**Hand-over after the customer visit: floor-mounted six-axis robot arm**

The customer makes machine-tending cells and sells them through dealers. They need a six-axis handling arm, 300 a year, in the middle price class.

**Work.** It carries 18 kg, gripper included, with the centre of mass on the flange's axis and 100 mm in front of the flange. It does so anywhere in its reach, which is at least 1,800 mm from the first axis to the wrist's centre. The wrist goes straight through a machine door 350 mm wide and 200 mm high, at least 500 mm deep. The dealers' commonest repair is a cable worn through near the tool, so no cable may bend or twist there.

**Motion.**
- Base: 140° to each side.
- Elbow: 150° in all.
- Wrist tilt: 110° to each side.
- Speed: 100°/s for the three main joints, 240°/s for the three wrist joints.

**Safety.** If the control fails, the three main joints must run into mechanical stops. The arm must not drop when the power goes, and after a night without power it must start without a homing run.

**Fits.**
- Tool flange to ISO 9409-1-63-4-M6.
- Floor plate with M16 threads on a 290 mm square.
- The customer's cabinet: six servo drives at 220 V, 8.5 kW of motors in all, with a cable that ends in a rectangular connector of size 16B (EN 175301-801).

**Place.** Dry halls with metal dust; IP50 for gears and enclosed motors. Dealers set the arm up with a light hoist, so 300 kg is the limit.

**Our side.** We are an iron and aluminium foundry with a machine shop. The mill has 635 mm under its spindle, and that will not change for this job.

**Design reasoning**

## What the load asks of each joint

The load weighs 18 × 9.81 = 177 N. With links of 760 mm and 1,050 mm, the second offset by 165 mm, and the shoulder 210 mm ahead of axis 1, the wrist's centre reaches 210 + 760 + √(1,050² + 165²) = 2,033 mm. The flange stands 130 mm beyond axis 5, so the load hangs 230 mm from it.

The worst case for axis 2 is the arm stretched level. The load gives 177 × 2.05 = 363 N·m. I estimate 109 kg of arm beyond axis 2, centred 0.78 m out, which adds about 830 N·m. That makes roughly 1,200 N·m before anything accelerates, so mass beyond the elbow is the thing to fight.

## Where the motors go

| Choice | Option | Result |
|---|---|---|
| Wrist drives | Motors in the wrist | Power and encoder cables must cross axes 4 and 5, which the brief rules out |
| | **Motors behind the elbow, three concentric shafts** | No cable passes axis 4; costs gears, shafts and an oil bath |
| Elbow drive | Motor at the shoulder, parallel rod | Over 150° of travel the rod works down to 15° from its dead point, and its force rises 1/sin 15° = 3.9 times |
| | **Motor and reducer on axis 3** | Even torque over 176°; costs 14.5 kg × 9.81 × 0.76 m = 108 N·m at axis 2 |
| Wrist form | Fork | The drive must be led sideways into a cheek by one more stage |
| | **Tilting body beside the forearm** | The shafts meet axis 5 in mitre gears; axis 6 stands 150 mm to the side |

The side-hung wrist also tilts freely. Its drum round axis 6, 130 mm across, stays 150 − 65 = 85 mm to the side of axis 4, and the forearm's nose has a radius of 62 mm.

## Torque, axis by axis

Efficiency is taken as 0.8 for the cycloidal reducers and 0.65 through the wrist.

| Axis | Static need, N·m | Motor × ratio × efficiency | Set to, rated / peak | Speed |
|---|---|---|---|---|
| 1 | none, vertical | 6.4 × 147 × 0.8 = 753 | 750 / 2,250 | 122°/s |
| 2 | about 1,200 | 15 × 121 × 0.8 = 1,452 | 1,225 / 3,060, by the reducer | 124°/s |
| 3 | about 470 | 4.8 × 161 × 0.8 = 618 | 600 / 1,500, by the reducer | 148°/s |
| 4 | about 57 | 1.27 × 80 × 0.65 = 66 | 65 / 178 | 275°/s |
| 5 | about 44 | the same | 65 / 178 | 275°/s |
| 6 | none, load on the axis | the same | 44 / 96, by the reducer | 375°/s |

Axis 3 bears 177 × 1.29 = 228 N·m of load and an estimated 240 N·m of arm. Axis 4 is worst with the tool square to the forearm: the load's lever is √(230² + 150²) = 275 mm.

The reducers' own main bearings carry the links. Reducer 1 sees the most tilting: 1,200 + 127 × 9.81 × 0.21 = about 1,460 N·m at rest, without the turret's own share. Its bearing's rating isn't in the model and must be checked against this, with acceleration added.

## A hollow first axis

The harness should rise through the middle of axis 1, so motor 1 stands 150 mm behind it. A 24-tooth pinion drives a 96-tooth gear on a hollow reducer of 36.75. The spur stage comes before the reducer, so its 0.24 mm of play shrinks to 0.24 / 120 / 36.75 × 2,033 = 0.11 mm at the wrist.

## Three shafts in one forearm

- The roll tube, 60 × 3 mm, turns the wrist. A reducer's bearing locates it at the elbow, and it slides in a ball bearing at the nose as the forearm warms.
- The middle shaft, 25 mm with an 18 mm bore, drives the tilt.
- The inner shaft, 10 mm, drives the flange at up to 5,000 rpm. Carried only at its ends, about a metre apart, it would whirl near 1,200 rpm. Three ball bearings in rubber bushes hold it inside the middle shaft, 250 mm apart. I estimate the first whirl of the pair at 7,300 rpm, to be tested.

Equal pulleys and toothed belts bring the three motors in. The motors sit on slotted slides, which set the belt tension. The wrist axes are coupled, and the controller must correct for it.

## Iron to the elbow, aluminium beyond

| Pieces | Material | Process | What it asks of the shape |
|---|---|---|---|
| Base, turret, upper arm | ductile iron | sand casting, milled, large seats ground | draft, cores with a way out |
| Elbow housing, forearm, forearm nose, wrist housing, tilting body | aluminium A356 | sand casting, milled | the same |
| Caps, nose ring, pulleys | aluminium 6061-T6 | turned | round forms |
| Rear cover; motor plate and slides | aluminium 5052-H32; 6061-T6 | laser-cut | flat |
| Connector plate, arm covers | steel DC01 | laser-cut | flat |
| Pinion; centre gear | 16MnCr5; 42CrMo4 | turned, hobbed | run-out for the hob |
| Roll tube and its ends | S355 | sawn, turned, welded | seats ground after welding |
| Tool flange, roll hub, cable tube, shaft collar; elbow stop | steel C45 | turned; milled | round forms; a flat block |
| Long shafts | hardened shaft steel | sawn, ground lead-ins | constant diameter |
| Buffer posts of axes 2 and 3 | aluminium 1050-H14 | turned | renewable |

At 300 a year sand casting suits the links: patterns are cheap beside metal dies, and cores give closed hollow sections. In iron, the castings beyond the elbow would weigh 2.6 times as much, and axis 2 has nothing to spare.

The upper arm is an oval box with 6 mm walls, 170 × 96 mm near its middle. The full peak torque of 3,060 N·m gives under 30 MPa anywhere along the beam, and a runaway onto the stop, at 56 kN × 0.163 m = 9.1 kN·m, under 90 MPa. Ductile iron yields above 200 MPa, so stiffness matters there and strength does not.

One forearm casting would be 824 mm long and would not stand under our spindle. I split it where its ribs end, into 440 and 389 mm, joined by a pilot, a dowel and eight M8 screws.

The turret is milled upright, 440 mm high, and on its side. For the threads in its front it would have to stand on end, 584 mm high, and leave 51 mm for tool and fixture, where an M8 tap alone is 90 mm long. Tilted for the threads of its two buffers, it would stand about 570 and 627 mm high and leave 65 and 8. All these threads are therefore drilled and tapped by hand through jigs, with the turret upright. It costs the jigs and some handwork on each piece.

## Stops that give way once

A steel pin under the turret meets rubber-like buffers on the base one degree past the range of ±165°. Axes 2 and 3 end on posts of soft aluminium. At axis 2 the drive's peak puts 3,060 / 0.163 = 18.8 kN on a 20 mm post, or 60 MPa. The arm's weight adds at most 1,200 N·m, which makes 83 MPa; the post upsets from 105 MPa, so it stays unmarked. A runaway shortens it, and it is renewed. Axes 4 to 6 have no hard stops; no cable runs there to be torn.

## Bought parts and cables

Motors with brakes and multi-turn encoders, reducers, ground mitre gears, belts, bearings, seals and connectors are bought. Two lithium cells in the base keep the encoders' turn counts; the model has their board, but not yet the cells.

The harness goes once round the room under the base's deck. It is 0.92 m long between its clamps, and its shortest cable 0.87 m. Made for 180° of twist per metre, that one takes 0.87 × 180 = 157°: enough for the brief's 140°, but not for the 165° of axis 1. Before release the loop must be lengthened, or the controller must hold axis 1 to 155°. Two trunk cables go on through the upper arm in a conduit and end in plugs on the elbow.

## Assembly and service

The order is reducer 1 into the turret, the turret onto the base, then motor 1, reducer and motor 2, the upper arm, and the elbow. The wrist is built on a bench with its shafts and slid into the forearm; one clamp screw, reached through a port, holds the tube. It comes out the same way once two pulleys are off. Clocking pins are pressed into the bare links and only slide into the reducers or the roll tube, so no bearing takes the press.

## Check against the brief

| Target | Verdict |
|---|---|
| 18 kg at full reach | To be tested: about 1,200 of 1,225 N·m at axis 2 |
| Reach 1,800 mm | Met: 2,033 mm |
| Door 350 × 200, 500 deep | Met: 298 × 148 mm over the plugs, for 620 mm behind the tool face |
| No moving cable near the tool | Met: none passes axis 4 |
| Base ±140°, elbow 150°, tilt ±110° | Met: ±165° (157° with the harness as drawn), 176°, ±125° |
| 100 and 240°/s | Main joints met: 112°/s at least at their motors' rated speeds. Wrist geared for 275°/s; to be tested under load, as 240°/s asks 3,200 rpm of motors rated at 3,000 (5,000 at most) |
| Stops on the main joints | Fitted; runaway to be tested |
| No drop, no homing | Brakes and battery-backed encoders on all six; holding to be tested. Motor 2's brake must hold 1,200 / 121 = 9.9 N·m, to be confirmed by its maker |
| Flange, floor, connector | Met: 18 mm holes for M16 on a 290 mm square, and a connector of size 16B; the flange has the standard's holes, 40 mm recess and 80 mm rim. A rim wide enough for a zero hole, 105 mm, would not follow it, so axis 6 has two notches for a blade, as axes 4 and 5 have |
| 220 V, 8.5 kW | Met: 2 + 3.8 + 1.5 + 3 × 0.4 = 8.5 kW |
| IP50 | To be tested on gear rooms and motor box |
| 300 kg | 230 kg estimated, 260 by a tally of the links; to be weighed |
| 635 mm under the spindle | Met: the forearm is split, the upper arm lies flat on the mill, and the turret stands 440 mm high at most, as its front and buffer threads are tapped by hand. The base stands highest, on end for its connector face: 262 + 190 = 452 mm, which leaves 635 − 452 = 183 mm for tool and fixture |
| Middle price | Not costed; needs suppliers' prices and our own hours |

Weak spots, of which the first stays open:
- Axis 2 has almost no static margin, since there is no balancer. The links must be weighed and the moment worked out again; above 1,225 N·m, axis 2 needs lighter links, a balancer or a larger reducer.
- Axis 6 is offset and coupled.
- The trunk loops in the open beside the shoulder and elbow.
- The base is open below until it is bolted down, and above round the harness. Metal dust gets in there, which I accept only with the cover named below.

One need is missed, and it holds up the arm's release: metal dust can short the lithium cells and the back of the 220 V connector. They need a dust-tight cover, which the model that follows doesn't have. Still to be worked out are its room beside the harness, in a box mouth 112 mm high, and a tight way out for the six cables and the base's earth lead.

design.py (build123d, millimetres) builds the pieces and their assembly, and ends with product, the parts list, where each made piece names the folder of its shop programs. Its other words: bodies: what moves as one, the first standing still; joins: how the copies of a body hold; joints: a tree, each at 0 in the pose drawn; couples: gears, screws, belts and cables; cables: drawn only; order: each copy with the way it comes from, and how far; show: about six seconds of the product at work; stands: false if it is held, hung or bolted down; mounted: what a wall, door or bench holds; yearly: how many are made in a year; spec: the ratings, loads, sizes and flows of such a product; drives: what moves each axis; tools: tool points with their payload. Part 1 of 5:

FILE: design.py
"""A six-axis handling arm for 18 kg: sand-cast links, cycloidal main joints, and an offset wrist
that three concentric shafts drive from the box behind the elbow."""

import math
from bisect import bisect
from collections import namedtuple
from functools import cache
from itertools import accumulate

from build123d import *

# ---------------------------------------------------------------- axes and pose
SHOULDER_X, SHOULDER_Z = -210, 475  # axis 2, from axis 1 on the floor
ARM_L = 760  # axis 2 to axis 3
ELBOW_OFFSET = 165  # axis 3 to axis 4
FOREARM_L = 1050  # axis 3 to axis 5, along axis 4
WRIST_OFFSET = 150  # axis 4 to axis 6, along axis 5
FLANGE_L = 130  # axis 5 to the tool face
ARM_LEAN, FOREARM_RISE, WRIST_DROP = 25, 28, 90  # degrees: back from plumb, above level, down from straight
RANGE_2, RANGE_3 = (-140, 65), (-76, 100)  # back from plumb, and up from square to the upper arm

ARM = Pos(SHOULDER_X, 0, SHOULDER_Z) * Rot(0, ARM_LEAN, 0)  # on axis 2, z along the upper arm
ELBOW = ARM * Pos(0, 0, ARM_L) * Rot(0, FOREARM_RISE - ARM_LEAN, 0) * Pos(0, 0, ELBOW_OFFSET)  # on axis 4, -x along the forearm
WRIST = ELBOW * Pos(-FOREARM_L, 0, 0)  # where axes 4 and 5 cross

# ---------------------------------------------------------------- shop sizes
DRAFT, BLEND = 1.5, 8
LEAD_IN = 0.5
PITCH = {3: 0.5, 4: 0.7, 5: 0.8, 6: 1, 8: 1.25, 10: 1.5, 12: 1.75, 16: 2}
CLEARANCE = {3: 3.4, 4: 4.5, 5: 5.5, 6: 6.6, 8: 9, 10: 11, 12: 13.5}
HEAD_D = {3: 5.5, 4: 7, 5: 8.5, 6: 10, 8: 13, 10: 16, 12: 18}
COUNTERBORE = {3: 6.5, 4: 7.5, 5: 9.5, 6: 11, 8: 15}
PILOT_PLAY, SLIP_PLAY = 0.03, 0.02  # off the diameter of a pilot, and round a dowel or a ring that slides
RING_PRESS, SMALL_RING_PRESS, LARGEST_SMALL_RING = 0.02, 0.01, 30  # off the seat of an outer ring, N7, and on the centre gear's journal, m5; no bearing is tight on both rings
CORD, CORD_SQUEEZE, CORD_GROOVE = 2, 0.4, 2.5  # O-rings
GREASE_THREAD = (10, 1)  # each gear room has two ports or more: new grease goes in at one, and drives air and old grease out at another
ZERO_PIN, ZERO_NOTCH = 6, (4, 3)  # an axis is at its zero when a gauge pin enters two holes, or a blade two notches of this width and depth
WAYS = {"+X": (1, 0, 0), "-X": (-1, 0, 0), "+Y": (0, 1, 0), "-Y": (0, -1, 0), "+Z": (0, 0, 1), "-Z": (0, 0, -1)}

Ring = namedtuple("Ring", "count m pcd start", defaults=(None,))  # a bolt circle; it starts half a step from x
Holes = namedtuple("Holes", "on spots kind d depth pitch", defaults=(None,))  # kind: drill, flat, point, ream, tap or tap through
Seat = namedtuple("Seat", "on steps")  # a stepped bore: (diameter, depth) from the face inward
Key = namedtuple("Key", "w h length seat way")  # DIN 6885 A, with the depths of its seat and its keyway
Dowel = namedtuple("Dowel", "d length r")  # ISO 2338 m6 or a diamond pin, so far from the axis on x; one half is pressed in, the other slides
Buffer = namedtuple("Buffer", "d high m stud foot", defaults=(None,))  # on a threaded stud


def face(way, x=0, y=0, z=0):
    """A face of a piece; its z points out of the metal."""
    return Plane((x, y, z), x_dir=(0, 1, 0) if "X" in way else (1, 0, 0), z_dir=WAYS[way])


def polar(radius, angle):
    return radius * math.cos(math.radians(angle)), radius * math.sin(math.radians(angle))


def swung(points, angle):
    """Corners (u, v, radius), turned about the origin."""
    c, s = polar(1, angle)
    return [(u * c - v * s, u * s + v * c, *rest) for u, v, *rest in points]


def flank(on, spot, angle, height, draft=DRAFT):
    """A face on the side of a lug that stands on a face: so high over a spot of its foot, and looking along an angle."""
    lean, out = math.tan(math.radians(draft)), Vector(polar(1, angle))
    return Plane(on.from_local_coords(Vector(*spot, height) - out * height * lean), z_dir=on.from_local_coords(out + (0, 0, lean)) - on.origin)


def circle(ring):
    start = 180 / ring.count if ring.start is None else ring.start
    return [polar(ring.pcd / 2, start + 360 * k / ring.count) for k in range(ring.count)]


def paired(spots):
    return [(side * u, v) for u, v in spots for side in (1, -1)]


def oblong(w, h, radius=0, u=0, v=0):
    return [(u + a * w / 2, v + b * h / 2, radius) for a, b in ((-1, -1), (1, -1), (1, 1), (-1, 1))]


def both_sides(half):
    return half + [(-u, v, r) for u, v, r in half[::-1]]


def tapped(on, ring, depth, kind="tap"):
    return Holes(on, circle(ring), kind, ring.m, depth)


def cleared(on, ring, depth):
    return Holes(on, circle(ring), "drill", CLEARANCE[ring.m], depth)


def sunk(on, ring, depth):
    return Holes(on, circle(ring), "flat", COUNTERBORE[ring.m], depth)


def plugged(on, spots, depth):
    return Holes(on, spots, "tap through", GREASE_THREAD[0], depth, GREASE_THREAD[1])


def dowelled(on, dowel, depth=None):
    """The hole in which a dowel slides."""
    return Holes(on, [(dowel.r, 0)], "ream", dowel.d + SLIP_PLAY, depth or dowel.length / 2 + 1)


def dowel_seat(on, dowel, press=0):
    return Holes(on, [(dowel.r, 0)], "ream", dowel.d - press, dowel.length / 2)


def buffer_hole(on, buffer):
    return Holes(on, MIDDLE, "tap", buffer.m, buffer.stud + 1)


def pilot(d):
    """The radius of a pilot for a seat."""
    return (d - PILOT_PLAY) / 2


def seat_r(bearing):
    return (bearing.outside - (RING_PRESS if bearing.outside > LARGEST_SMALL_RING else SMALL_RING_PRESS)) / 2


def tooling(on, spots, depth, m=6):
    """Holes by which a casting is screwed to the mill's fixtures."""
    return Holes(on, spots, "drill", CLEARANCE[m], depth)


def tooling_sinks(on, spots, d=18):
    """They keep the heads of those screws under a face that is milled."""
    return Holes(on, spots, "point", d, 5)


MIDDLE = [(0, 0)]

# Two cast blocks end the travel of a joint, each with a buffer. Their corners run out from the axis and away from the line that meets them;
# meets holds the angle of that line from the top toward the rear, and the side of it on which the block lies.
Stops = namedtuple("Stops", "foot corners high buffer buffer_at meets")
FLAT_BUFFER = Buffer(20, 10, 6, 10)  # polyurethane
# The buffers of axes 2 and 3 are posts of pure aluminium. They bear the drive's peak torque unmarked; a runaway upsets them at 105 to 120 MPa, and they are renewed.
#   Axis 2: 570 J of arm, load, rotor and fall shorten the post by 13 mm, at 33 to 56 kN; the drive alone gives 19 kN.
#   Axis 3: 215 J shorten it by 8 mm, at 21 to 34 kN; the drive alone gives 13 kN.
SHOULDER_POST, ELBOW_POST = Buffer(20, 43, 10, 14, 25), Buffer(16, 30, 8, 12, 20)
POST_FOOT_T, POST_RELIEF = 3, 2.5  # the foot spreads the blow on the casting, and the thread ends in a relief under it


def stop_corners(stops, corners=None):
    return [swung([(u, side * v, *edge) for u, v, *edge in corners or stops.corners], angle - 90) for angle, side in stops.meets]


def stop_holes(stops):
    out, height = stops.buffer_at
    spots = stop_corners(stops, [(out, stops.corners[0][1])])
    return [buffer_hole(flank(stops.foot, spot, angle - 90 - side * 90, height), stops.buffer) for (spot,), (angle, side) in zip(spots, stops.meets)]


# ---------------------------------------------------------------- bought drives
Motor = namedtuple("Motor", "frame flange pilot screws shaft shaft_l stator_l brake_l step cap sockets")
MOTOR_1 = Motor(130, 14, 110, Ring(4, 8, 145), 22, 55, 138, 44, (94, 4), (86, 36), ((118, 44), (204, 24)))
MOTOR_2 = Motor(130, 14, 110, Ring(4, 8, 145), 22, 55, 205, 75, (106, 23), (88, 57), ((235, 14), (335, 10)))
MOTOR_3 = Motor(100, 12, 95, Ring(4, 8, 115), 19, 55, 135, 43, (90, 4), (84, 38), ((112, 4), (204, 4)))
MOTOR_W = Motor(60, 6.5, 50, Ring(4, 5, 70), 14, 30, 68, 30, (56, 2), (54, 18), ((58, 4), (108, 7)))
PILOT_L, SHOULDER_L = {130: 6, 100: 6, 60: 3}, {130: 10, 100: 8, 60: 3.5}  # by frame: the pilot, and the shaft's shoulder
MOTOR_KEY, MOTOR_KEY_Z, PULLEY_KEY, PULLEY_KEY_Z = Key(6, 6, 36, 3.5, 2.8), -32, Key(5, 5, 20, 3, 2.3), -18  # of motors 1 to 3, and of the wrist motors
SHAFT_KEY = Key(3, 3, 12, 1.8, 1.4)  # in every hub on the wrist's shafts; a set screw presses on it and takes up its play
Plug = namedtuple("Plug", "thread pitch grip d stem tail")
LARGE_PLUG, SMALL_PLUG, WRIST_PLUG = Plug(35, 1.5, 10, 36, 60, 50), Plug(28, 1.5, 10, 30, 34, 40), Plug(12, 1, 6, 18, 22, 20)
SADDLE, KINK_GUARD = (8, 9, 4), (16, 14, 40)  # the cable saddle on a plug's tail: its length, its height and its two ears; the guard on the encoder lead of motor 2: its two diameters and its length
FRAME_RIBS, BRAKE_BOX = (0.14, 5, 2), (56, 52, 11)  # on each side of a motor: the ribs' place as a share of the frame, their width and height; the terminal box of motor 2

# z = 0 is the seat of the case; spigot_l lies behind it, and the output face stands out_z in front
Reducer = namedtuple("Reducer", "spigot spigot_l flange flange_t out out_z case_screws out_screws out_depth input bore dowel")
REDUCER_1 = Reducer(250, 10, 292, 20, 210, 75, Ring(16, 10, 272), Ring(12, 12, 170), 22, 90, 70, Dowel(10, 20, 85))
REDUCER_2 = Reducer(182, 23, 221, 20, 170, 57, Ring(16, 10, 204), Ring(12, 12, 136), 21, 40, 6.6, Dowel(10, 20, 68))
REDUCER_3 = Reducer(150, 22, 183, 18, 140, 50, Ring(12, 8, 168), Ring(10, 10, 110), 18, 36, 6.6, Dowel(10, 20, 55))
REDUCER_W = Reducer(90, 10, 110, 16, 80, 35, Ring(8, 5, 100), Ring(8, 5, 64), 10, 36, 26, Dowel(4, 12, 32))
REDUCER_6 = Reducer(68, 18, 92, 10, 56, 27, Ring(8, 4, 82), Ring(6, 6, 28), 10, 16, 0, Dowel(4, 12, 21))
RATIO_1, RATIO_2, RATIO_3, RATIO_W = 36.75, 121, 161, 80
OUTPUT_PROUD = 6  # of an output beyond its case
OUTPUT_SEAL_D = 76  # the output of a wrist reducer has a groove for an O-ring outside its screws; that of axis 5 keeps the oil in
SLEEVE_D, SLEEVE_L, SLEEVE_KEY_Z, ROLL_NECK = 32, 19, 12, 27  # the journal on a wrist reducer's input, and its key from its end; that of reducer 4 stands so much further out, under its belt

Bearing = namedtuple("Bearing", "bore outside width")  # also lip seals
B6000, B6700, B6800, B6805 = Bearing(10, 26, 8), Bearing(10, 15, 4), Bearing(10, 19, 5), Bearing(25, 37, 7)
B6816, B6013, HK2516 = Bearing(80, 100, 10), Bearing(65, 100, 18), Bearing(25, 32, 16)
TUBE_SEAL, NOSE_SEAL, FLANGE_SEAL = Bearing(62, 80, 7), Bearing(95, 110, 10), Bearing(60, 72, 8)
MIDDLE_SEAL, CORE_SEAL = Bearing(25, 35, 7), Bearing(10, 19, 7)  # they keep the wrist's oil from the two gaps between the shafts
WAVE_WASHER = Bearing(21, 25.5, 1)  # as fitted; drawn flat

# Ground spiral mitre gears, in pairs of a left and a right hand. At top speed the large pair runs at 12.3 m/s and the small ones at 7.9; in an oil bath such gears take 15.
Mitre = namedtuple("Mitre", "module teeth width web hub back screw_at key_at")  # distances from the cone's apex
LARGE_MITRE, SMALL_MITRE = Mitre(2, 32, 9, 27, 46, 46, 40.5, 39), Mitre(1.5, 20, 6, 12, 20, 27, 22, 19.5)
TILT_PINION, PINION_LIP = LARGE_MITRE._replace(back=50, screw_at=43, key_at=43), Bearing(17, MIDDLE_SEAL.bore, 1)  # its hub reaches past the shaft's lead-in, and a lip backs the bearing in its face
SPIRAL, LEFT, RIGHT, MITRE_BACKLASH = 35, -1, 1, 0.14
SHIM_T = 1  # behind each mitre gear; it is picked from 0.7 to 1.3 to set the mesh
FLAT, FLAT_L = 0.5, 6  # the flat under the collar's set screw

# ---------------------------------------------------------------- base
BASE_R, BASE_WAIST, BASE_H, BASE_WALL, BASE_PARTING = 176, (159, 130), 202, 8, 22
FOOT_PITCH, FOOT_H, FOOT_TIP, FOOT_W, FOOT_HOLE, FOOT_PINS = 290, 30, 27, 84, 18, 31
NECK_W, BOX_W, BOX_X, BOX_Z = 158, 200, (200, 262), (20, 160)
BOX_MOUTH, BOX_STEP_X, NECK_ROOM_W = (164, 112), 212, 140
LUG_X, LUG_W, LUG_Z, LUG_BUFFER = -182, 40, (150, 199), (-170, 21)  # hard stop of axis 1, and the place and height of the buffer on each of its sides
LUG_EAVES, LUG_RIDGE_W = 182, 12  # above the buffers it falls back by 38 degrees, so that the stop dog keeps 24 mm to bend in
LUG_PAD, LUG_PAD_Z = (136, 90), 170  # a pad inside the wall ties it to the deck: its distance from the axis and its width, and its top
# The stop dog meets the buffers a degree past the range. In a runaway the 590 J of arm, load and rotor bend it by 33 degrees, at 30 to 42 kN, and it is renewed with its buffer
DOG_R, DOG_D, DOG_IN, DOG_OUT, DOG_PRESS = 174, 24, 29, 41, 0.04
TURRET_Z = 205
DECK_Z = TURRET_Z - REDUCER_1.out_z
DECK_T, DECK_HOLE, DECK_UNDER_R = 17, 104, 102
BASE_TOP, DECK_UNDER = face("+Z", z=DECK_Z + 4), face("-Z", z=DECK_Z - DECK_T)
BOX_FACE = face("+X", BOX_X[1], 0, sum(BOX_Z) / 2)
FOOT_R = FOOT_PITCH / math.sqrt(2)
FOOT_TOP = face("+Z", z=FOOT_H)
FOOT_HOLES = Holes(FOOT_TOP, circle(Ring(4, 16, 2 * FOOT_R)), "drill", FOOT_HOLE, FOOT_H)
FOOT_SPOTS = Holes(FOOT_TOP, FOOT_HOLES.spots, "flat", 32, 2)
FOOT_DOWELS = Holes(FOOT_TOP, [(x - side * FOOT_PINS * y / FOOT_R, y + side * FOOT_PINS * x / FOOT_R) for x, y in FOOT_HOLES.spots for side in (1, -1)], "ream", 10, FOOT_H)
DECK_SEAT = Seat(BASE_TOP, ((REDUCER_1.out, 4),))
DECK_HOLES = cleared(DECK_UNDER, REDUCER_1.out_screws, DECK_T)
PLATE_HOLES = Holes(BOX_FACE, paired([(90, -55), (90, 0), (90, 55)]), "tap", 5, 11)
WELL_DRAINS = tooling(face("+Z", z=DECK_Z), circle(Ring(4, 0, 264)), DECK_T)
BASE_EARTH = Holes(face("+X", BOX_STEP_X, 75, 72), MIDDLE, "tap", 4, 6)
DECK_DOWEL = dowel_seat(face("+Z", z=DECK_Z), REDUCER_1.dowel, RING_PRESS)
LUG_FOOT = face("+Z", z=LUG_Z[0])
LUG_HOLES = [buffer_hole(flank(LUG_FOOT, (LUG_BUFFER[0], side * LUG_W / 2), side * 90, LUG_BUFFER[1]), FLAT_BUFFER) for side in (1, -1)]
LUG_ZERO = Holes(face("+Z", z=LUG_Z[1]), [(-DOG_R, 0)], "ream", ZERO_PIN, LUG_Z[1] - LUG_Z[0])
DRAIN_R, DRAIN_Y, DRAIN_Z, DRAIN_D, DRAIN_RIB, DRAIN_SEAL = 68, 162, 121, 6, 24, 12  # the lower grease port of axis 1 runs through a rib under the deck and up into the carrier
DRAIN_WAY = Holes(face("+Y", 0, DRAIN_Y, DRAIN_Z), MIDDLE, "point", GREASE_THREAD[0] - GREASE_THREAD[1], DRAIN_Y - DRAIN_R + DRAIN_D / 2)
DRAIN_THREAD = Holes(DRAIN_WAY.on, MIDDLE, "tap", GREASE_THREAD[0], 13, GREASE_THREAD[1])
DRAIN_RISER = Holes(DECK_DOWEL.on, [(0, DRAIN_R)], "flat", DRAIN_D, DECK_Z - DRAIN_Z)
DRAIN_SINK = DRAIN_RISER._replace(d=DRAIN_SEAL, depth=CORD - CORD_SQUEEZE)
BASE_HOLES = (FOOT_HOLES, FOOT_SPOTS, FOOT_DOWELS, DECK_HOLES, PLATE_HOLES, WELL_DRAINS, BASE_EARTH, DECK_DOWEL, *LUG_HOLES, LUG_ZERO, DRAIN_WAY, DRAIN_THREAD, DRAIN_RISER, DRAIN_SINK)

GASKET_T, PLATE_T, PLATE_SIZE = 1, 5, (196, 134)
SOCKET_Y, SOCKET_SIZE, SOCKET_CUT, SOCKET_PITCH = -48, (43, 113, 29), (35, 82), (32, 103)  # EN 175301-801, size 16B
HOOD_L, HOOD_TIP, SOCKET_BACK = 76, 80, 12
BOARD_Y, BOARD_SIZE, BOARD_T, BOARD_PITCH, STANDOFF_L = 30, (70, 80), 1.6, (62, 72), 12
EARTH_SPOTS, BOARD_PLUG, CELL_ROWS, CELL_PEGS = [(-5, -46), (72, -46)], (-24, -20), (20, 1), (23.25, 6)

# Screened robot cable
POWER_D, LEAD_3_D, WRIST_LEAD_D = 14, 12, 9  # four cores of 2.5, 1.5 and 0.75 mm2, each with a brake pair
ENCODER_D, EARTH_D = 6, 4  # three pairs of 0.14 mm2; one finely stranded core of 2.5 mm2
TRUNK_POWER_D, TRUNK_ENCODER_D = 15, 11  # 4 x 1.5, 10 x 0.75 and 8 x 0.34 mm2; twelve pairs of 0.14 mm2
# The six cables of the harness keep their places in it: to the right of its middle as it leaves the socket, and above it
Strand = namedtuple("Strand", "d right up")
TRUNK_UP = 11
TRUNK = (Strand(TRUNK_POWER_D, -6.5, TRUNK_UP), Strand(TRUNK_ENCODER_D, 8, TRUNK_UP))
HARNESS = (*TRUNK, Strand(POWER_D, -8, -6), Strand(ENCODER_D, -6, -19), Strand(POWER_D, 8, -6), Strand(ENCODER_D, 6, -19))
HARNESS_Z, HARNESS_BEND = 76, 57  # its height under the deck, and the radius of its middle line in bends
HARNESS_LOOP = ((115, SOCKET_Y), (35, -138), (-104, -102), (-136, 0), (-100, 114), (0, 114))  # it goes once round the room under the deck, so that a metre of it shares the twist of axis 1
CLAMP_L, CLAMP_T, CLAMP_SPOTS, SPACER_L = 104, 11, [(0, -46.5), (0, 46.5)], 65

# ---------------------------------------------------------------- turret and the drive of axis 1
SKIRT_R, SKIRT_T, DRUM_R, DRUM_Z = 187, 12, 146, 297
GEAR_MODULE, PINION_TEETH, GEAR_TEETH, BACKLASH = 2.5, 24, 96, 0.12
MOTOR_1_X = GEAR_MODULE * (PINION_TEETH + GEAR_TEETH) / 2
PAD_Z, PAD_T, PAD_W, PAD_NECK_R, TUBE_BOSS_R = 300, 19, 132, 48, 52
GEAR_Z, GEAR_W, GEAR_JOURNAL, GEAR_ROOM_R, GEAR_ROOM_Z = 247, 20, 8, 133, (232, 285)
GEAR_SCREWS, GEAR_WINDOWS, GEAR_WINDOW_D = Ring(6, 6, 98), Ring(8, 0, 168), 44
PINION_Z, PINION_W, PINION_L, PINION_HUB = 244, 25, 46, 40
TUBE_BORE, TUBE_FLANGE, TUBE_FLANGE_T, TUBE_SCREWS, TUBE_TOP = 54, 98, 6, Ring(4, 5, 85), 301
FORK_X, FORK_Y, FORK_W, FORK_Z, FORK_PITCH = 92, 175, 30, (205, 287), 44  # pads for the transport forks
RING_R, RING_Y, RING_MOUTH_R = 148, (-15, 114), 128
MOTOR_2_Y, REDUCER_2_Y, MOTOR_2_WALL, MOTOR_2_BOSS, REDUCER_2_BOSS, RING_FAR_R = 35, 85, 23, 96, 114, 139
# height, front and rear edge, near and far face of the strut under the ring
STRUT_ROWS = ((212, -146, -20, -100, 112), (245, -171, -26, -62, 107), (285, -215, -40, -28, 104), (330, -266, -56, -14, 104), (380, -308, -68, -11, 104), (440, -330, -74, -11, 104))
STRUT_FULL = (9, 4)
GUSSET = ((-130, 560), (-45, 560, 12), (-5, 488, 60), (112, 292), (-130, 280))
GUSSET_Y = (68, 84)
STRUT_POCKET = ((-238, 320, 5), (-170, 260, 5), (-158, 301, 8), (-68, 304, 8), (-82, 388, 5), (-156, 326, 110))
STRUT_POCKET_L, STRUT_PRINT_AT, STRUT_PRINT_D = 80, (-100, 325), 36  # the strut's far wall carries the forward stop, and has a hole for the core's print
WINDOW_AT, WINDOW_SIZE = (-122, 322), (64, 44)
CABLE_EYE, CABLE_EYE_D = (0, 368), 40  # way of the harness through the gusset
EYE_BOSS, EYE_BOSS_D = (-50, 76, 582), 42
MARK_BOSS, MARK_BOSS_D = (SHOULDER_X - 4, 84, SHOULDER_Z + 170), 26
FRONT_PAD, FRONT_PAD_SIZE, FRONT_PAD_PITCH = (SHOULDER_X - 156, 62, SHOULDER_Z + 18), (26, 100), 64
DOG_BOSS, ZERO_2_R = (34, 34), 160
RING_AXIS = face("+Y", SHOULDER_X, 0, SHOULDER_Z)
ARM_LUGS, ARM_LUG_R, ARM_LUG_W, ARM_LUG_Y = (0, -26), (140, 183), 36, 118  # two lugs on the upper arm; angles from its line, forward is negative
STOP_2_GAP, OVERRUN_2 = ARM_LUG_W / 2 + SHOULDER_POST.high, 1  # they meet the turret's buffers so many degrees past the range
STOPS_2 = Stops(RING_AXIS.offset(80), ((141, STOP_2_GAP, 3), (180, STOP_2_GAP, 3), (156, STOP_2_GAP + 55, 6), (101, STOP_2_GAP + 55, 3)), 68, SHOULDER_POST, (163, 53),
                ((RANGE_2[1] + OVERRUN_2 + ARM_LUGS[0], 1), (RANGE_2[0] - OVERRUN_2 + ARM_LUGS[1], -1)))
STOP_2_ROOT, STOP_2_ROOT_L = ((126, STOP_2_GAP + 3), (148, STOP_2_GAP + 3), (110, STOP_2_GAP + 52), (86, STOP_2_GAP + 52)), 30  # it joins each block to the ring

TURRET_UNDER, PAD_TOP, DRUM_TOP = face("-Z", z=TURRET_Z), face("+Z", MOTOR_1_X, 0, PAD_Z), face("+Z", z=PAD_Z)
MOTOR_2_FACE, REDUCER_2_FACE = face("-Y", SHOULDER_X, MOTOR_2_Y, SHOULDER_Z), face("+Y", SHOULDER_X, REDUCER_2_Y, SHOULDER_Z)
GEAR_BEARING_Z = GEAR_Z + GEAR_W + GEAR_JOURNAL
REDUCER_1_SEAT = Seat(TURRET_UNDER, ((REDUCER_1.spigot, GEAR_ROOM_Z[0] - TURRET_Z),))
GEAR_BEARING_SEAT = Seat(face("-Z", z=GEAR_BEARING_Z), ((B6816.outside, B6816.width + 0.5), (92, B6816.width + 2), (72, PAD_Z - GEAR_BEARING_Z)))  # H7: the outer ring slides in
TUBE_SEAL_SEAT = Seat(DRUM_TOP, ((TUBE_SEAL.outside, TUBE_SEAL.width + 1),))
MOTOR_1_SEAT = Seat(PAD_TOP, ((MOTOR_1.pilot, 9),))
MOTOR_2_SEAT = Seat(MOTOR_2_FACE, ((MOTOR_2.pilot, MOTOR_2_WALL),))
REDUCER_2_SEAT = Seat(REDUCER_2_FACE, ((REDUCER_2.spigot, REDUCER_2.spigot_l + 2),))
DOG_SEAT = Seat(face("-Z", DOG_R, 0, TURRET_Z), ((DOG_D, DOG_IN),))
TURRET_SEATS = (DOG_SEAT, REDUCER_1_SEAT, GEAR_BEARING_SEAT, TUBE_SEAL_SEAT, MOTOR_1_SEAT, MOTOR_2_SEAT, REDUCER_2_SEAT)
REDUCER_1_HOLES = tapped(TURRET_UNDER, REDUCER_1.case_screws, 18)
REDUCER_2_HOLES = tapped(REDUCER_2_FACE, REDUCER_2.case_screws, 18)
MOTOR_1_HOLES = tapped(PAD_TOP, MOTOR_1.screws, PAD_T, "tap through")
MOTOR_1_OPEN = MOTOR_1_HOLES._replace(spots=[spot for spot in MOTOR_1_HOLES.spots if spot[0] > 0])
MOTOR_1_BLIND = Holes(PAD_TOP, [spot for spot in MOTOR_1_HOLES.spots if spot[0] < 0], "tap", MOTOR_1.screws.m, 13)  # they end in bosses over the gear room
MOTOR_2_HOLES = tapped(MOTOR_2_FACE, MOTOR_2.screws, 13)
SKIRT_ZERO = Holes(TURRET_UNDER, LUG_ZERO.spots, "ream", ZERO_PIN, 7)
MARK_ZERO = Holes(face("+Y", MARK_BOSS[0], MARK_BOSS[1] + MARK_BOSS_D / 2 + 1, SHOULDER_Z + ZERO_2_R), MIDDLE, "ream", ZERO_PIN, MARK_BOSS_D + 2)
STOP_2_HOLES = stop_holes(STOPS_2)
FORK_HOLES = [Holes(face(way, 0, y, sum(FORK_Z) / 2), paired([(FORK_X, -FORK_PITCH / 2), (FORK_X, FORK_PITCH / 2)]), "tap", 12, 20) for way, y in (("-Y", -FORK_Y), ("+Y", FORK_Y))]
FRONT_PAD_HOLES = Holes(face("-X", *FRONT_PAD), [(0, -FRONT_PAD_PITCH / 2), (0, FRONT_PAD_PITCH / 2)], "tap", 8, 12)
EYE_HOLE = Holes(face("+Z", *EYE_BOSS), MIDDLE, "tap", 16, 26)
FILL_1_SPOTS = Holes(DRUM_TOP, [(30, -95)], "flat", 18, 8)  # the upper grease port of axis 1
FILL_1_HOLES = plugged(DRUM_TOP.offset(-FILL_1_SPOTS.depth), FILL_1_SPOTS.spots, 11)
PORT_2_HOLES = plugged(MOTOR_2_FACE, [(0, 80), (28, -75)], MOTOR_2_WALL)  # at the top and the bottom of the grease room
CLAMP_HOLES = Holes(DRUM_TOP, CLAMP_SPOTS, "tap", 4, 6.5)
TURRET_EARTH = Holes(face("+Y", 62, GUSSET_Y[1], 330), MIDDLE, "tap", 4, 6)
SKIRT_TOOLING = tooling(TURRET_UNDER, [polar(170, angle) for angle in (35, 160, 270, 325)], SKIRT_T + 8)
TURRET_HOLES = (SKIRT_TOOLING, REDUCER_1_HOLES, REDUCER_2_HOLES, MOTOR_1_OPEN, MOTOR_1_BLIND, MOTOR_2_HOLES, SKIRT_ZERO, MARK_ZERO, *STOP_2_HOLES, *FORK_HOLES, FRONT_PAD_HOLES, EYE_HOLE, FILL_1_SPOTS, FILL_1_HOLES, PORT_2_HOLES, CLAMP_HOLES, TURRET_EARTH)

# ---------------------------------------------------------------- upper arm
ARM_PARTING, ARM_WALL = 172, 6
# along the arm, half its width, its inner and its outer face
ARM_ROWS = ((20, 130, 152, 240), (90, 122, 154, 245), (160, 111, 156, 248), (260, 96, 153, 248), (400, 85, 143, 239), (560, 82, 127, 215), (660, 82, 119, 200), (750, 82, 118, 194))
ARM_FULL = (7, 7)  # how square the section is
Hub = namedtuple("Hub", "z r crown inner outer edge reducer seat web mouth cover screws")
LOWER_HUB = Hub(0, 146, 132, 116, 250, 26, REDUCER_2, REDUCER_2_Y + REDUCER_2.out_z, 18, 170, 202, Ring(6, 5, 186))
REDUCER_3_Y = 72
UPPER_HUB = Hub(ARM_L, 89, 88, 114, 202, 9, REDUCER_3, REDUCER_3_Y + REDUCER_3.out_z, 16, 130, 156, Ring(6, 5, 143))
HUBS = (LOWER_HUB, UPPER_HUB)
HUB_SEAL_D = 36  # an O-ring keeps the grease in the middle of each output from its screws
HUB_SEATS = [Seat(face("-Y", 0, hub.seat - 4, hub.z), ((hub.reducer.out, 4), (HUB_SEAL_D, 4 + CORD - CORD_SQUEEZE))) for hub in HUBS]
HUB_HOLES = [cleared(face("+Y", 0, hub.seat + hub.web, hub.z), hub.reducer.out_screws, hub.web) for hub in HUBS]
HUB_FILLS = [plugged(holes.on, MIDDLE, holes.depth) for holes in HUB_HOLES]
HUB_COVER_HOLES = [tapped(face("+Y", 0, hub.outer, hub.z), hub.screws, 12, "tap through") for hub in HUBS]
HUB_COVER_T, BOOT_HOLE, BOOT_GRIP, BOOT_WALL = 2, 68, 10, 3
SHOULDER_BOOT_H, ELBOW_BOOT_H, BOOT_EARTH_R = 18, 34, 26  # each boot grips the conduit where its bend has ended on the axis; the earth lead passes beside it
CONDUIT_D, CONDUIT_BORE = 34.5, 29  # NW 29; it stands still in the arm, 3 mm or more from iron and screws, and the greased trunk turns in it
CONDUIT = ((0, LOWER_HUB.outer + SHOULDER_BOOT_H, 0), (0, 192, 0), (0, 200, 260), (0, 169, 600), (0, 169, ARM_L), (0, UPPER_HUB.outer + ELBOW_BOOT_H, ARM_L))
STOP_R, STOP_SPAN, STOP_H = (105, 133), (-34, 22), 19  # the elbow's stop; angles from the arm's line, forward is negative
STOP_FACE = face("-Y", 0, UPPER_HUB.inner, ARM_L)
STOP_HOLES = Holes(STOP_FACE, [polar(sum(STOP_R) / 2, angle - 90) for angle in (-18, -8)], "tap through", 8, 13)
STOP_DOWEL, STOP_MARK, STOP_GROOVE = Dowel(10, 20, 0), -2, (4, 2)  # the angle of the block's zero mark, and its width and depth
STOP_DOWELS = Holes(STOP_FACE, [polar(sum(STOP_R) / 2, angle - 90) for angle in (-27, 12)], "ream", STOP_DOWEL.d - RING_PRESS, 14)  # two hardened dowels, which are pressed in and shear at 140 kN, take the blow, and the screws only hold the block down
HUB_DOWELS = [dowel_seat(seat.on.offset(-4), hub.reducer.dowel, RING_PRESS) for seat, hub in zip(HUB_SEATS, HUBS)]
ARM_LUG_FACE = face("-Y", y=ARM_LUG_Y)
ARM_ZERO = Holes(ARM_LUG_FACE, [(MARK_BOSS[0] - SHOULDER_X, ZERO_2_R)], "ream", ZERO_PIN, 12)  # behind the turret's boss when the arm is plumb
ARM_EARTH = Holes(face("+Y", 34, LOWER_HUB.seat + LOWER_HUB.web, 34), MIDDLE, "tap", 4, 6)
HUB_TOOLING = [tooling(holes.on, circle(Ring(4, 0, 60, 0)), holes.depth) for holes in HUB_HOLES]
HUB_SINKS = [(tooling_sinks(holes.on, holes.spots[::2]), tooling_sinks(seat.on.offset(-4), holes.spots[1::2])) for holes, seat in zip(HUB_TOOLING, HUB_SEATS)]
ARM_HOLES = (*HUB_TOOLING, *HUB_SINKS[0], *HUB_SINKS[1], *HUB_HOLES, *HUB_FILLS, *HUB_COVER_HOLES, STOP_HOLES, STOP_DOWELS, *HUB_DOWELS, ARM_ZERO, ARM_EARTH)

# ---------------------------------------------------------------- elbow housing
ELBOW_X, BARREL_R, ELBOW_WALL = (-130, 134), (92, 95), 7
HOUSE_X, HOUSE_TOP, HOUSE_HALF, HOUSE_EDGE = -62, 152, 58, 18  # the box of the wrist motors
HOUSE_FOOT, HOUSE_CROWN, HOUSE_BOW, HOUSE_NOSE = 30, 3, 400, 10  # the angle at which its flanks leave the barrel, and the rounding of its top and front
ELBOW_RING_R, ELBOW_Y, CHEEK_Y = 101, (-25, 112), 88
CHEEK = ((-100, -ELBOW_OFFSET), (-124, -20), (104, -20), (100, -ELBOW_OFFSET))
MOTOR_3_Y, MOTOR_3_WALL, MOTOR_3_POCKET = -12, 26, (124, 144)
HOUSE_PAD_AT, HOUSE_PAD = (78, HOUSE_TOP), (30, 70, 5)  # the pad on top of the box: its place, its length, width and height
ELBOW_AXIS = face("+Y", z=-ELBOW_OFFSET)
STOP_3_GAP, OVERRUN_3 = ELBOW_POST.high, 1  # the buffers meet the elbow's stop so many degrees past the range; upset by a runaway, 4 degrees on, they still keep the forearm off the turret
STOPS_3 = Stops(ELBOW_AXIS.offset(CHEEK_Y - 1), ((91, STOP_3_GAP), (127, STOP_3_GAP, 3), (114, STOP_3_GAP + 42, 3), (64, STOP_3_GAP + 42)), 24, ELBOW_POST, (114, 14),
                ((180 - STOP_SPAN[1] - RANGE_3[1] - OVERRUN_3, -1), (-180 - STOP_SPAN[0] - RANGE_3[0] + OVERRUN_3, 1)))
CHEEK_POCKET = ((-101, -94, 3), (-72, -94, 3), (-91, -170, 2))
FRONT_WALL, ROLL_SEAT_X, ROLL_BOSS = 18, -92, (64, -74)
FOREARM_PILOT, FOREARM_SCREWS = 132, Ring(8, 8, 150, 0)
FOREARM_PILOT_R = (FOREARM_PILOT - 0.15) / 2  # it centres no gear, and is milled like its seat
LEDGES, LEDGE_X, LEDGE_R, LEDGE_BOSS = paired([(68, -30), (26, 128)]), -25, 12, 13  # they carry the motor plate
COVER_SPOTS, COVER_T, COVER_BOSS_D = paired([(50, -73), (88, -14), (77, 45), (44, 142)]), 6, 10
ELBOW_FRONT, ELBOW_REAR, LEDGE_FACE = face("-X", ELBOW_X[0]), face("+X", ELBOW_X[1]), face("+X", LEDGE_X)
ROLL_FACE = face("-X", ROLL_SEAT_X)
MOTOR_3_FACE, REDUCER_3_FACE = face("-Y", 0, MOTOR_3_Y, -ELBOW_OFFSET), face("+Y", 0, REDUCER_3_Y, -ELBOW_OFFSET)
ROLL_SEAT = Seat(ELBOW_FRONT, ((FOREARM_PILOT, 6), (REDUCER_W.flange + 4, ROLL_SEAT_X - ELBOW_X[0]), (REDUCER_W.spigot, ROLL_BOSS[1] - ELBOW_X[0])))
MOTOR_3_SEAT = Seat(MOTOR_3_FACE, ((MOTOR_3.pilot, 18),))
SKIRT_FACE = face("+Y", 0, ELBOW_Y[1], -ELBOW_OFFSET)
REDUCER_3_SEAT = Seat(SKIRT_FACE, ((REDUCER_3.flange + 4, ELBOW_Y[1] - REDUCER_3_Y), (REDUCER_3.spigot, ELBOW_Y[1] - REDUCER_3_Y + REDUCER_3.spigot_l + 2)))
ELBOW_SEATS = (ROLL_SEAT, MOTOR_3_SEAT, REDUCER_3_SEAT)
ROLL_HOLES = tapped(ROLL_FACE, REDUCER_W.case_screws, 11)
MOTOR_3_HOLES = tapped(MOTOR_3_FACE, MOTOR_3.screws, 15)
REDUCER_3_HOLES = tapped(REDUCER_3_FACE, REDUCER_3.case_screws, 19)
FOREARM_SPOTS = Holes(face("+X", ELBOW_X[0] + FRONT_WALL + 4), circle(FOREARM_SCREWS), "flat", 18, 4)
FOREARM_CLEAR = cleared(ELBOW_FRONT, FOREARM_SCREWS, FRONT_WALL)
LEDGE_HOLES = Holes(LEDGE_FACE, LEDGES, "tap", 6, 13)
COVER_HOLES = Holes(ELBOW_REAR, COVER_SPOTS, "tap", 4, 11)
PORT_3_HOLES = plugged(MOTOR_3_FACE, [(0, 61), (26, -61)], MOTOR_3_WALL)  # at the top and the bottom of the grease room; before they are tapped they take the fixture's screws
PORT_3_SINKS = tooling_sinks(MOTOR_3_FACE, PORT_3_HOLES.spots)
SIDE_PAD, SIDE_PAD_AT = (166, 58), (42, 101, 7)  # a machined pad on the far wall, for the port and the two sockets of the trunk
SIDE_FACE = face("+Y", *SIDE_PAD_AT)
PULLEY_PORT = Holes(face("+Y", -17.5, SIDE_PAD_AT[1], 0), MIDDLE, "tap through", 30, 17, 1.5)  # to the set screws of the tilt and flange pulleys, before and behind the motor plate
# MIL-DTL-5015 box receptacles of shell 28 and 24: the place along the pad, the coupling thread of 18 turns an inch, the flange, its screws and the hole; then the plug
Bulkhead = namedtuple("Bulkhead", "x thread flange pitch hole d length")
POWER_SOCKET, ENCODER_SOCKET = Bulkhead(32, 44.45, 50.8, 39.7, 42, 50, 92), Bulkhead(98, 38.1, 44.5, 34.9, 36, 44, 86)
BULKHEADS = (POWER_SOCKET, ENCODER_SOCKET)
BULKHEAD_T, BULKHEAD_NOSE, BULKHEAD_BACK, BULKHEAD_PITCH = 3.2, 18, 21, 25.4 / 18
BULKHEAD_HOLES = [Holes(face("+Y", socket.x, *SIDE_PAD_AT[1:]), MIDDLE, "flat", socket.hole, BULKHEAD_BACK) for socket in BULKHEADS]
BULKHEAD_TAPS = [Holes(hole.on, [(u, v) for u, v, _ in oblong(socket.pitch, socket.pitch)], "tap", 3, 8) for hole, socket in zip(BULKHEAD_HOLES, BULKHEADS)]
LEAD_HOLE, LEAD_BOSS_D = Holes(face("-Y", 72, -82, -68), MIDDLE, "drill", 24, 45), 34  # for the leads of motor 3
STOP_3_HOLES = stop_holes(STOPS_3)
ELBOW_ZERO = Holes(flank(ELBOW_AXIS, polar(ELBOW_RING_R, 90 - STOP_MARK), 90 - STOP_MARK, UPPER_HUB.inner - STOP_H / 2, 0), MIDDLE, "ream", ZERO_PIN, 9)
FRONT_SINKS = tooling_sinks(ELBOW_FRONT, FOREARM_CLEAR.spots[::2], 16)
ELBOW_HOLES = (*STOP_3_HOLES, ELBOW_ZERO, FRONT_SINKS, ROLL_HOLES, MOTOR_3_HOLES, REDUCER_3_HOLES, FOREARM_SPOTS, FOREARM_CLEAR, LEDGE_HOLES, COVER_HOLES, PORT_3_SINKS, PORT_3_HOLES, PULLEY_PORT, *BULKHEAD_HOLES, *BULKHEAD_TAPS, LEAD_HOLE)

# ---------------------------------------------------------------- wrist motors, belts and shafts
MOTOR_PLATE_T, SLIDE_T, STAND_L = 6, 6, 25  # motor 6 stands on spacers, so that every belt runs over its motor's shaft
END_WASHER, END_GAP, END_SCREW = Bearing(5.3, 20, 2), 2, 5  # an end screw draws each motor's pulley against the shoulder of the shaft
SLIDE_IN, SLIDE_OUT = 3.5, 1.5  # each motor slides so far in to take its belt, and so far out to tension it
BELT_PITCH, BELT_W, BELT_T, PITCH_LINE, GROOVE_D, GROOVE_DEPTH, PULLEY_W, RIM_T = 5, 9, 1.7, 0.57, 3.1, 2.2, 11, 1.5  # HTD 5M
TIP_ROUND = 0.5  # each groove's mouth is rounded to take the fillets at the root of an HTD 5M tooth
Belt = namedtuple("Belt", "teeth centres angle x stand")  # angle from +y toward +z; x is the rear edge of the teeth
BELT_4, BELT_5, BELT_6 = Belt(28, 70, 63, -34, 0), Belt(28, 70, 117, -20.5, 0), Belt(20, 50, 270, 1.5, STAND_L)
BELTS = (BELT_4, BELT_5, BELT_6)
PLATE_REAR_X = LEDGE_X + MOTOR_PLATE_T
MIDDLE_D, MIDDLE_BORE, MIDDLE_END = 25, 18, BELT_5.x + 1
INNER_D, INNER_END = 10, BELT_6.x
STEADY_Z = (280, 530, 780)  # from axis 5: three ball bearings carry the inner shaft in the middle one, which puts its first whirl well above its 5000 rpm
BUSH_PRESS, BUSH_LIP = 0.3, (1, 0.6)  # each sits in a rubber bush that grips the bore; the width and height of its lips
COLLAR_D, COLLAR_L = 36, 10
ROLL_OUT_X = ROLL_SEAT_X - REDUCER_W.out_z
HUB_D, HUB_FOOT, HUB_CLAMP_D, HUB_L, HUB_BORE, HUB_HEADS = 88, 20, 104, 56, 50, 17  # the roll hub clamps the tube without play, and the reducer's bearing locates it
HUB_SLIT_Z, HUB_SLIT_X, HUB_SLIT, HUB_TURN = 23, -5, 3, 90  # one saw cut frees half of the collar from the foot, and a second opens it
CLAMP_SCREW, CLAMP_SCREW_R, CLAMP_SCREW_Z, CLAMP_HEAD_Y = (10, 40), 41, 41, 18
ROLL_KEY = Key(12, 8, 25, 5, 3.3)  # it clocks the tube in the clamp
REAR_END_X, NEEDLE_Z = -140, 60  # a needle bearing beside the rear ball bearing keeps the middle shaft from whirling
ROLL_TUBE_D, ROLL_TUBE_WALL, ROLL_TUBE_X, WELD_SPIGOT, END_BORE = 60, 3, (-894, -228), 12, 29
ROLL_SCREWS, ROLL_DOWEL, ROLL_FLANGE_T, ROLL_PILOT = Ring(8, 6, 82), Dowel(4, 12, 41), 14, 70
FRONT_BEARING_Z, FRONT_FLOAT = 24, 2  # the tube slides in the nose bearing as the forearm warms

# ---------------------------------------------------------------- forearm
HOUSING_X = 100  # rear face of the wrist housing, from axis 5
NOSE_X = HOUSING_X + 1 - FOREARM_L
ROOT_X, ROOT_R, ROOT_BORE, NOSE_R, FOREARM_WALL = -190, 75, 120, 62, 7
RIBS, RIB_W, RIB_END = 8, (15, 7), -560
FOREARM_ROOT, FOREARM_NOSE = face("+X", ELBOW_X[0]), face("-X", NOSE_X)
SPLIT_X = RIB_END - 5  # the forearm is two castings that meet where the ribs end, so that each stands under the mill's spindle
SPLIT_BORE, SPLIT_PILOT, SPLIT_PILOT_L, SPLIT_FLANGE_T, SPLIT_NUT_T = 76, 86, 5, 14, 18  # their inner flanges: that of the root takes the heads, that of the nose the threads
SPLIT_SCREWS, SPLIT_DOWEL, SPLIT_HEADS_D = Ring(8, 8, 104), Dowel(6, 16, 52), 119
ROOT_SPLIT, NOSE_SPLIT, SPLIT_HEADS = face("-X", SPLIT_X), face("+X", SPLIT_X), face("+X", SPLIT_X + SPLIT_FLANGE_T)
SPLIT_SEAT = Seat(ROOT_SPLIT, ((SPLIT_PILOT, SPLIT_PILOT_L + 1), (SPLIT_BORE, SPLIT_FLANGE_T + 3)))
SPLIT_CLEAR, SPLIT_TAPS = cleared(ROOT_SPLIT, SPLIT_SCREWS, SPLIT_FLANGE_T), tapped(NOSE_SPLIT, SPLIT_SCREWS, SPLIT_NUT_T, "tap through")
SPLIT_DOWEL_HOLE, SPLIT_DOWEL_SEAT = dowelled(ROOT_SPLIT, SPLIT_DOWEL), dowel_seat(NOSE_SPLIT, SPLIT_DOWEL)
NOSE_SEAT = Seat(FOREARM_NOSE, ((NOSE_SEAL.outside, NOSE_SEAL.width + 1), (B6013.outside - RING_PRESS, FRONT_BEARING_Z + B6013.width - 1), (90, FRONT_BEARING_Z + B6013.width + 9)))
FOREARM_HOLES = tapped(FOREARM_ROOT, FOREARM_SCREWS, 20)
ROOT_TOOLING = tooling(FOREARM_ROOT, circle(Ring(4, 0, 166, 67.5)), ELBOW_X[0] - ROOT_X)
CLAMP_PORT = face("+Y", ROLL_OUT_X - CLAMP_SCREW_Z, 71, CLAMP_SCREW_R)  # with the clamp screw out through this port, and its two pulleys off, the wrist draws out whole with its shafts
ACCESS_HOLE = Holes(CLAMP_PORT, MIDDLE, "tap", 24, 12, 1.5)
CLAMP_PORT_HOLES = (Holes(CLAMP_PORT.offset(17), MIDDLE, "flat", 30, 17), Holes(CLAMP_PORT, MIDDLE, "drill", ACCESS_HOLE.d - ACCESS_HOLE.pitch, 45), ACCESS_HOLE)
Notch = namedtuple("Notch", "on r angle")  # it runs outward from a radius
NOSE_NOTCH = Notch(FOREARM_NOSE, 60, 0)
VENT_SPOT = Holes(face("+Z", NOSE_X + 66, 0, NOSE_R + 3), MIDDLE, "flat", 24, 3)
VENT_HOLE = Holes(VENT_SPOT.on.offset(-VENT_SPOT.depth), MIDDLE, "tap through", 12, 8, 1)

# ---------------------------------------------------------------- wrist
HOUSING_R, BULB_R, BULB_Y = 66, 74, 80
BULB = ((0, BULB_R), (25, 71), (50, 64), (68, 57), (77, 52))  # y, radius
SEAM_Y, TILT_SEAT_Y, TILT_HUB_R = 40, 57, 56
CAP_D, CAP_T, CAP_SPIGOT, CAP_SPIGOT_L, CAP_SCREWS = 96, 7, 76, 7, Ring(3, 4, 86, 0)
NECK = ((SEAM_Y + 2, 68), (75, 68), (WRIST_OFFSET, 73), (185, 72), (205, 66), (215, 55))  # y, radius
POT = ((-77, 65), (-60, 64), (-30, 61), (0, 55), (20, 46))  # z, radius about axis 6
TILT_OUT_Y, TILT_WEB = TILT_SEAT_Y + REDUCER_W.out_z, 8
FLANGE_SEAT_Z = -58
NOSE_RING, NOSE_RING_SCREWS = ((57, 9), (46, 18), (40, 39)), Ring(4, 3, 103)  # radius and depth of its steps
FLANGE_D, FLANGE_T = 80, 12
TOOL_SCREWS, TOOL_RECESS, TOOL_DOWEL = Ring(4, 6, 63), (40, 6), 6  # holes and recess of ISO 9409-1-63-4-M6
FLANGE_OUT_Z = FLANGE_SEAT_Z - REDUCER_6.out_z

HOUSING_REAR, TILT_FACE = face("+X", HOUSING_X), face("+Y", y=TILT_SEAT_Y)
NEAR_CAP_FACE, FAR_CAP_FACE = face("-Y", y=-BULB_Y), face("+Y", y=NECK[-1][0])
NEAR_CAP_SEAT, FAR_CAP_SEAT = (Seat(on, ((CAP_D + 2, CAP_T), (CAP_SPIGOT, CAP_T + 14))) for on in (NEAR_CAP_FACE, FAR_CAP_FACE))
NEAR_CAP_HOLES, FAR_CAP_HOLES = (tapped(on.offset(-CAP_T), CAP_SCREWS, 9) for on in (NEAR_CAP_FACE, FAR_CAP_FACE))
HOUSING_SEATS = (NEAR_CAP_SEAT, Seat(HOUSING_REAR, ((ROLL_PILOT, 72),)), Seat(TILT_FACE, ((REDUCER_W.spigot, 27),)))
ROLL_END_HOLES = tapped(HOUSING_REAR, ROLL_SCREWS, 13)
TILT_HOLES = tapped(TILT_FACE, REDUCER_W.case_screws, 11)
HOUSING_DOWEL = dowel_seat(HOUSING_REAR, ROLL_DOWEL)
WRIST_PORT = face("+Z", 66, 0, 66)  # the two rooms of the wrist are one bath, filled to three quarters with gear oil ISO VG 150, so that every mesh dips in any attitude
WRIST_PORT_HOLES = (Holes(WRIST_PORT.offset(7), MIDDLE, "flat", 18, 7), Holes(WRIST_PORT, MIDDLE, "drill", GREASE_THREAD[0] - GREASE_THREAD[1], 33), Holes(WRIST_PORT, MIDDLE, "tap", GREASE_THREAD[0], 10, GREASE_THREAD[1]))
SEAM_FACE = face("+Y", y=SEAM_Y)
HOUSING_NOTCHES = (Notch(HOUSING_REAR, NOSE_NOTCH.r, 0), Notch(SEAM_FACE, 64, -90))
HOUSING_HOLES = (NEAR_CAP_HOLES, ROLL_END_HOLES, TILT_HOLES, HOUSING_DOWEL, *WRIST_PORT_HOLES)

NECK_FACE, POT_FACE, FLANGE_FACE = face("-Y", y=NECK[0][0]), face("-Z", 0, WRIST_OFFSET, POT[0][0]), face("-Z", 0, WRIST_OFFSET, FLANGE_SEAT_Z)
CROSS_BEARING_Y = WRIST_OFFSET - SMALL_MITRE.back  # this bearing's outer ring slides, and a wave washer pushes the cross shaft against the bearing in the cap
CROSS_SEAT_D, CROSS_FLOOR_Y, CROSS_LIP_Y = B6000.outside + SLIP_PLAY, CROSS_BEARING_Y + WAVE_WASHER.width, CROSS_BEARING_Y + 3
NECK_SEAT = Seat(NECK_FACE, tuple((d, y - NECK[0][0]) for d, y in ((2 * TILT_HUB_R + 4, 80), (REDUCER_W.spigot + 4, TILT_OUT_Y - 3), (REDUCER_W.out, TILT_OUT_Y), (CROSS_SEAT_D, CROSS_FLOOR_Y), (WAVE_WASHER.bore, CROSS_LIP_Y))))
POT_SEAT = Seat(POT_FACE, ((REDUCER_6.flange + 2, FLANGE_SEAT_Z - POT[0][0]), (REDUCER_6.spigot, 43)))
TILT_SEATS = (FAR_CAP_SEAT, NECK_SEAT, POT_SEAT)
TILT_WEB_HOLES = cleared(face("+Y", y=TILT_OUT_Y + TILT_WEB), REDUCER_W.out_screws, TILT_WEB)
TILT_WEB_SPOTS = sunk(TILT_WEB_HOLES.on.offset(3), REDUCER_W.out_screws, 3)
FLANGE_HOLES = tapped(FLANGE_FACE, REDUCER_6.case_screws, 8)
NOSE_RING_HOLES = tapped(POT_FACE, NOSE_RING_SCREWS, 8)
TILT_DOWEL, NECK_NOTCH = dowel_seat(face("-Y", y=TILT_OUT_Y), REDUCER_W.dowel), Notch(NECK_FACE, HOUSING_NOTCHES[1].r, 90)
ZERO_6, FLANGE_SEAL_IN = 37, 4  # the radius from which the notches in the tool flange and the nose ring run outward; the flange seal sits so far in, behind them
TILT_BODY_HOLES = (TILT_DOWEL, FAR_CAP_HOLES, TILT_WEB_SPOTS, TILT_WEB_HOLES, FLANGE_HOLES, NOSE_RING_HOLES)


# ================================================================ features
def outline(on, points):
    """A closed sketch through points (u, v); a third number rounds that corner."""
    turning = sum(a[0] * b[1] - a[1] * b[0] for a, b in zip(points, [*points[1:], points[0]]))
    sketch = Face(Wire.make_polygon([p[:2] for p in points[::1 if turning > 0 else -1]]))
    for u, v, radius in (p for p in points if len(p) > 2 and p[2]):
        sketch = sketch.fillet_2d(radius, [min(sketch.vertices(), key=lambda corner: math.dist((corner.X, corner.Y), (u, v)))])
    return on * sketch


def disc(on, d, u=0, v=0):
    return on * Pos(u, v) * Face(Wire.make_circle(d / 2))


def broken(points):
    """Replaces each corner (radius, height, size) of a turned profile by a chamfer of that size."""
    out = []
    for before, here, after in zip(points[-1:] + points[:-1], points, points[1:] + points[:1]):
        if len(here) == 2:
            out.append(here)
            continue
        for other in (before, after):
            share = here[2] / math.dist(here[:2], other[:2])
            out.append(tuple(a + (b - a) * share for a, b in zip(here[:2], other[:2])))
    return out


def beside(on):
    """The plane of a profile that turns about the z of a face."""
    return Plane(on.origin, x_dir=on.x_dir, z_dir=-on.y_dir)


def turned(profile, on=Plane.XY):
    return Solid.revolve(outline(beside(on), profile), 360, Axis(on.origin, on.z_dir))


def spin(profile, on=Plane.XY, mode=Mode.ADD):
    """Revolves a profile (radius, height, corner radius) about the z of a face."""
    revolve(outline(beside(on), profile), Axis(on.origin, on.z_dir), mode=mode)


def lathe(profile, on=Plane.XY, mode=Mode.ADD):
    spin(broken(list(profile)), on, mode)


def sleeve(outside, bore, z0, z1, on=Plane.XY, mode=Mode.ADD):
    spin([(bore / 2, z0), (outside / 2, z0), (outside / 2, z1), (bore / 2, z1)], on, mode)


def drawn(sketch, length, draft=DRAFT, mode=Mode.ADD):
    """Extrudes a sketch with draft; a negative length goes behind it."""
    extrude(sketch, abs(length), dir=sketch.normal_at() * math.copysign(1, length), taper=draft, mode=mode)


def drawn_both(sketch, ahead, behind, draft=DRAFT):
    """Extrudes a sketch on the parting into both halves of the mould."""
    drawn(sketch, ahead, draft)
    drawn(sketch, -behind, draft)


def bore(*seats):
    """Stepped bores, each step with its lead-in."""
    for on, steps in seats:
        profile, top = [(0, 0)], 0
        for d, depth in steps:
            profile += [(d / 2 + LEAD_IN, -top), (d / 2, -top - LEAD_IN), (d / 2, -depth)]
            top = depth
        spin(profile + [(0, -top)], on, Mode.SUBTRACT)


def drill(*patterns):
    """Hole patterns. A blind thread is drilled three pitches deeper."""
    holes = []
    for on, spots, kind, d, depth, pitch in patterns:
        pitch, past = pitch or PITCH.get(d), 3 * (kind == "tap through")
        floor = [((d - pitch) / 2, -depth), ((d - pitch) / 2, -depth - 3 * pitch)] if kind == "tap" else []
        profile = [(0, past), (d / 2, past), (d / 2, -depth - past), *floor]
        hole = turned(profile + [(0, profile[-1][1] - 0.3 * d * (kind == "point"))])
        holes += [on.location * Pos(*spot) * hole for spot in spots]
    add(holes, mode=Mode.SUBTRACT)


def notch(*notches):
    width, depth = ZERO_NOTCH
    for on, r, angle in notches:
        extrude(on * Rot(0, 0, angle - 90) * Pos(0, r + 5) * key_outline(Plane.XY, width, width + 10), depth, dir=-on.z_dir, mode=Mode.SUBTRACT)


def trim(on, d=2000, bore_d=0, height=200):
    """Faces off what stands above a face."""
    sleeve(d, bore_d, 0, height, on, Mode.SUBTRACT)


def blend(casting, radius, where=lambda spot: True):
    """Fillets the inside corners of a casting."""
    sides = {}
    for side in casting.faces():
        for edge in side.edges():
            sides.setdefault(edge, []).append(side)
    pairs = [(edge, *(side.normal_at(edge @ 0.5) for side in pair)) for edge, pair in sides.items() if len(pair) == 2 and where(edge @ 0.5)]
    fillet([edge for edge, a, b in pairs if a.get_angle(b) > 5 and a.cross(edge % 0.5).dot(b) > 0], radius)


def section(x, half, z0, z1, fullness, mid):
    """A full oval across X, widest at the parting mid, from which both halves lean in by the draft."""
    edges = []
    for high, n in zip((z1 - mid, z0 - mid), fullness):
        lean = math.tan(math.radians(DRAFT)) * abs(high)
        turns = [k * math.pi / 400 for k in range(401)]
        rise = [math.sin(t) ** (2 / n) if 0 < k < 400 else 0 for k, t in enumerate(turns)]
        fine = [Vector(x, (half - lean * r) * math.copysign(abs(math.cos(t)) ** (2 / n), math.cos(t)), mid + high * r) for t, r in zip(turns, rise)]
        run = [0, *accumulate((b - a).length for a, b in zip(fine, fine[1:]))]
        spots = [(bisect(run, s := run[-1] * k / 12) - 1, s) for k in range(1, 12)]
        points = [fine[0], *(fine[i] + (fine[i + 1] - fine[i]) * ((s - run[i]) / (run[i + 1] - run[i])) for i, s in spots), fine[-1]]
        ways = [Vector(0, -lean, way * high).normalized() * (run[-1] / 12) for way in (1, -1)]
        edges.append(Edge.make_spline(points, ways, parameters=list(range(13)), scale=False))
    return Wire(edges)


def across(y):
    """The plane at y, sketched in x and z; it looks toward -y."""
    return face("-Y", y=y)


ALONG_Y = face("+Y")
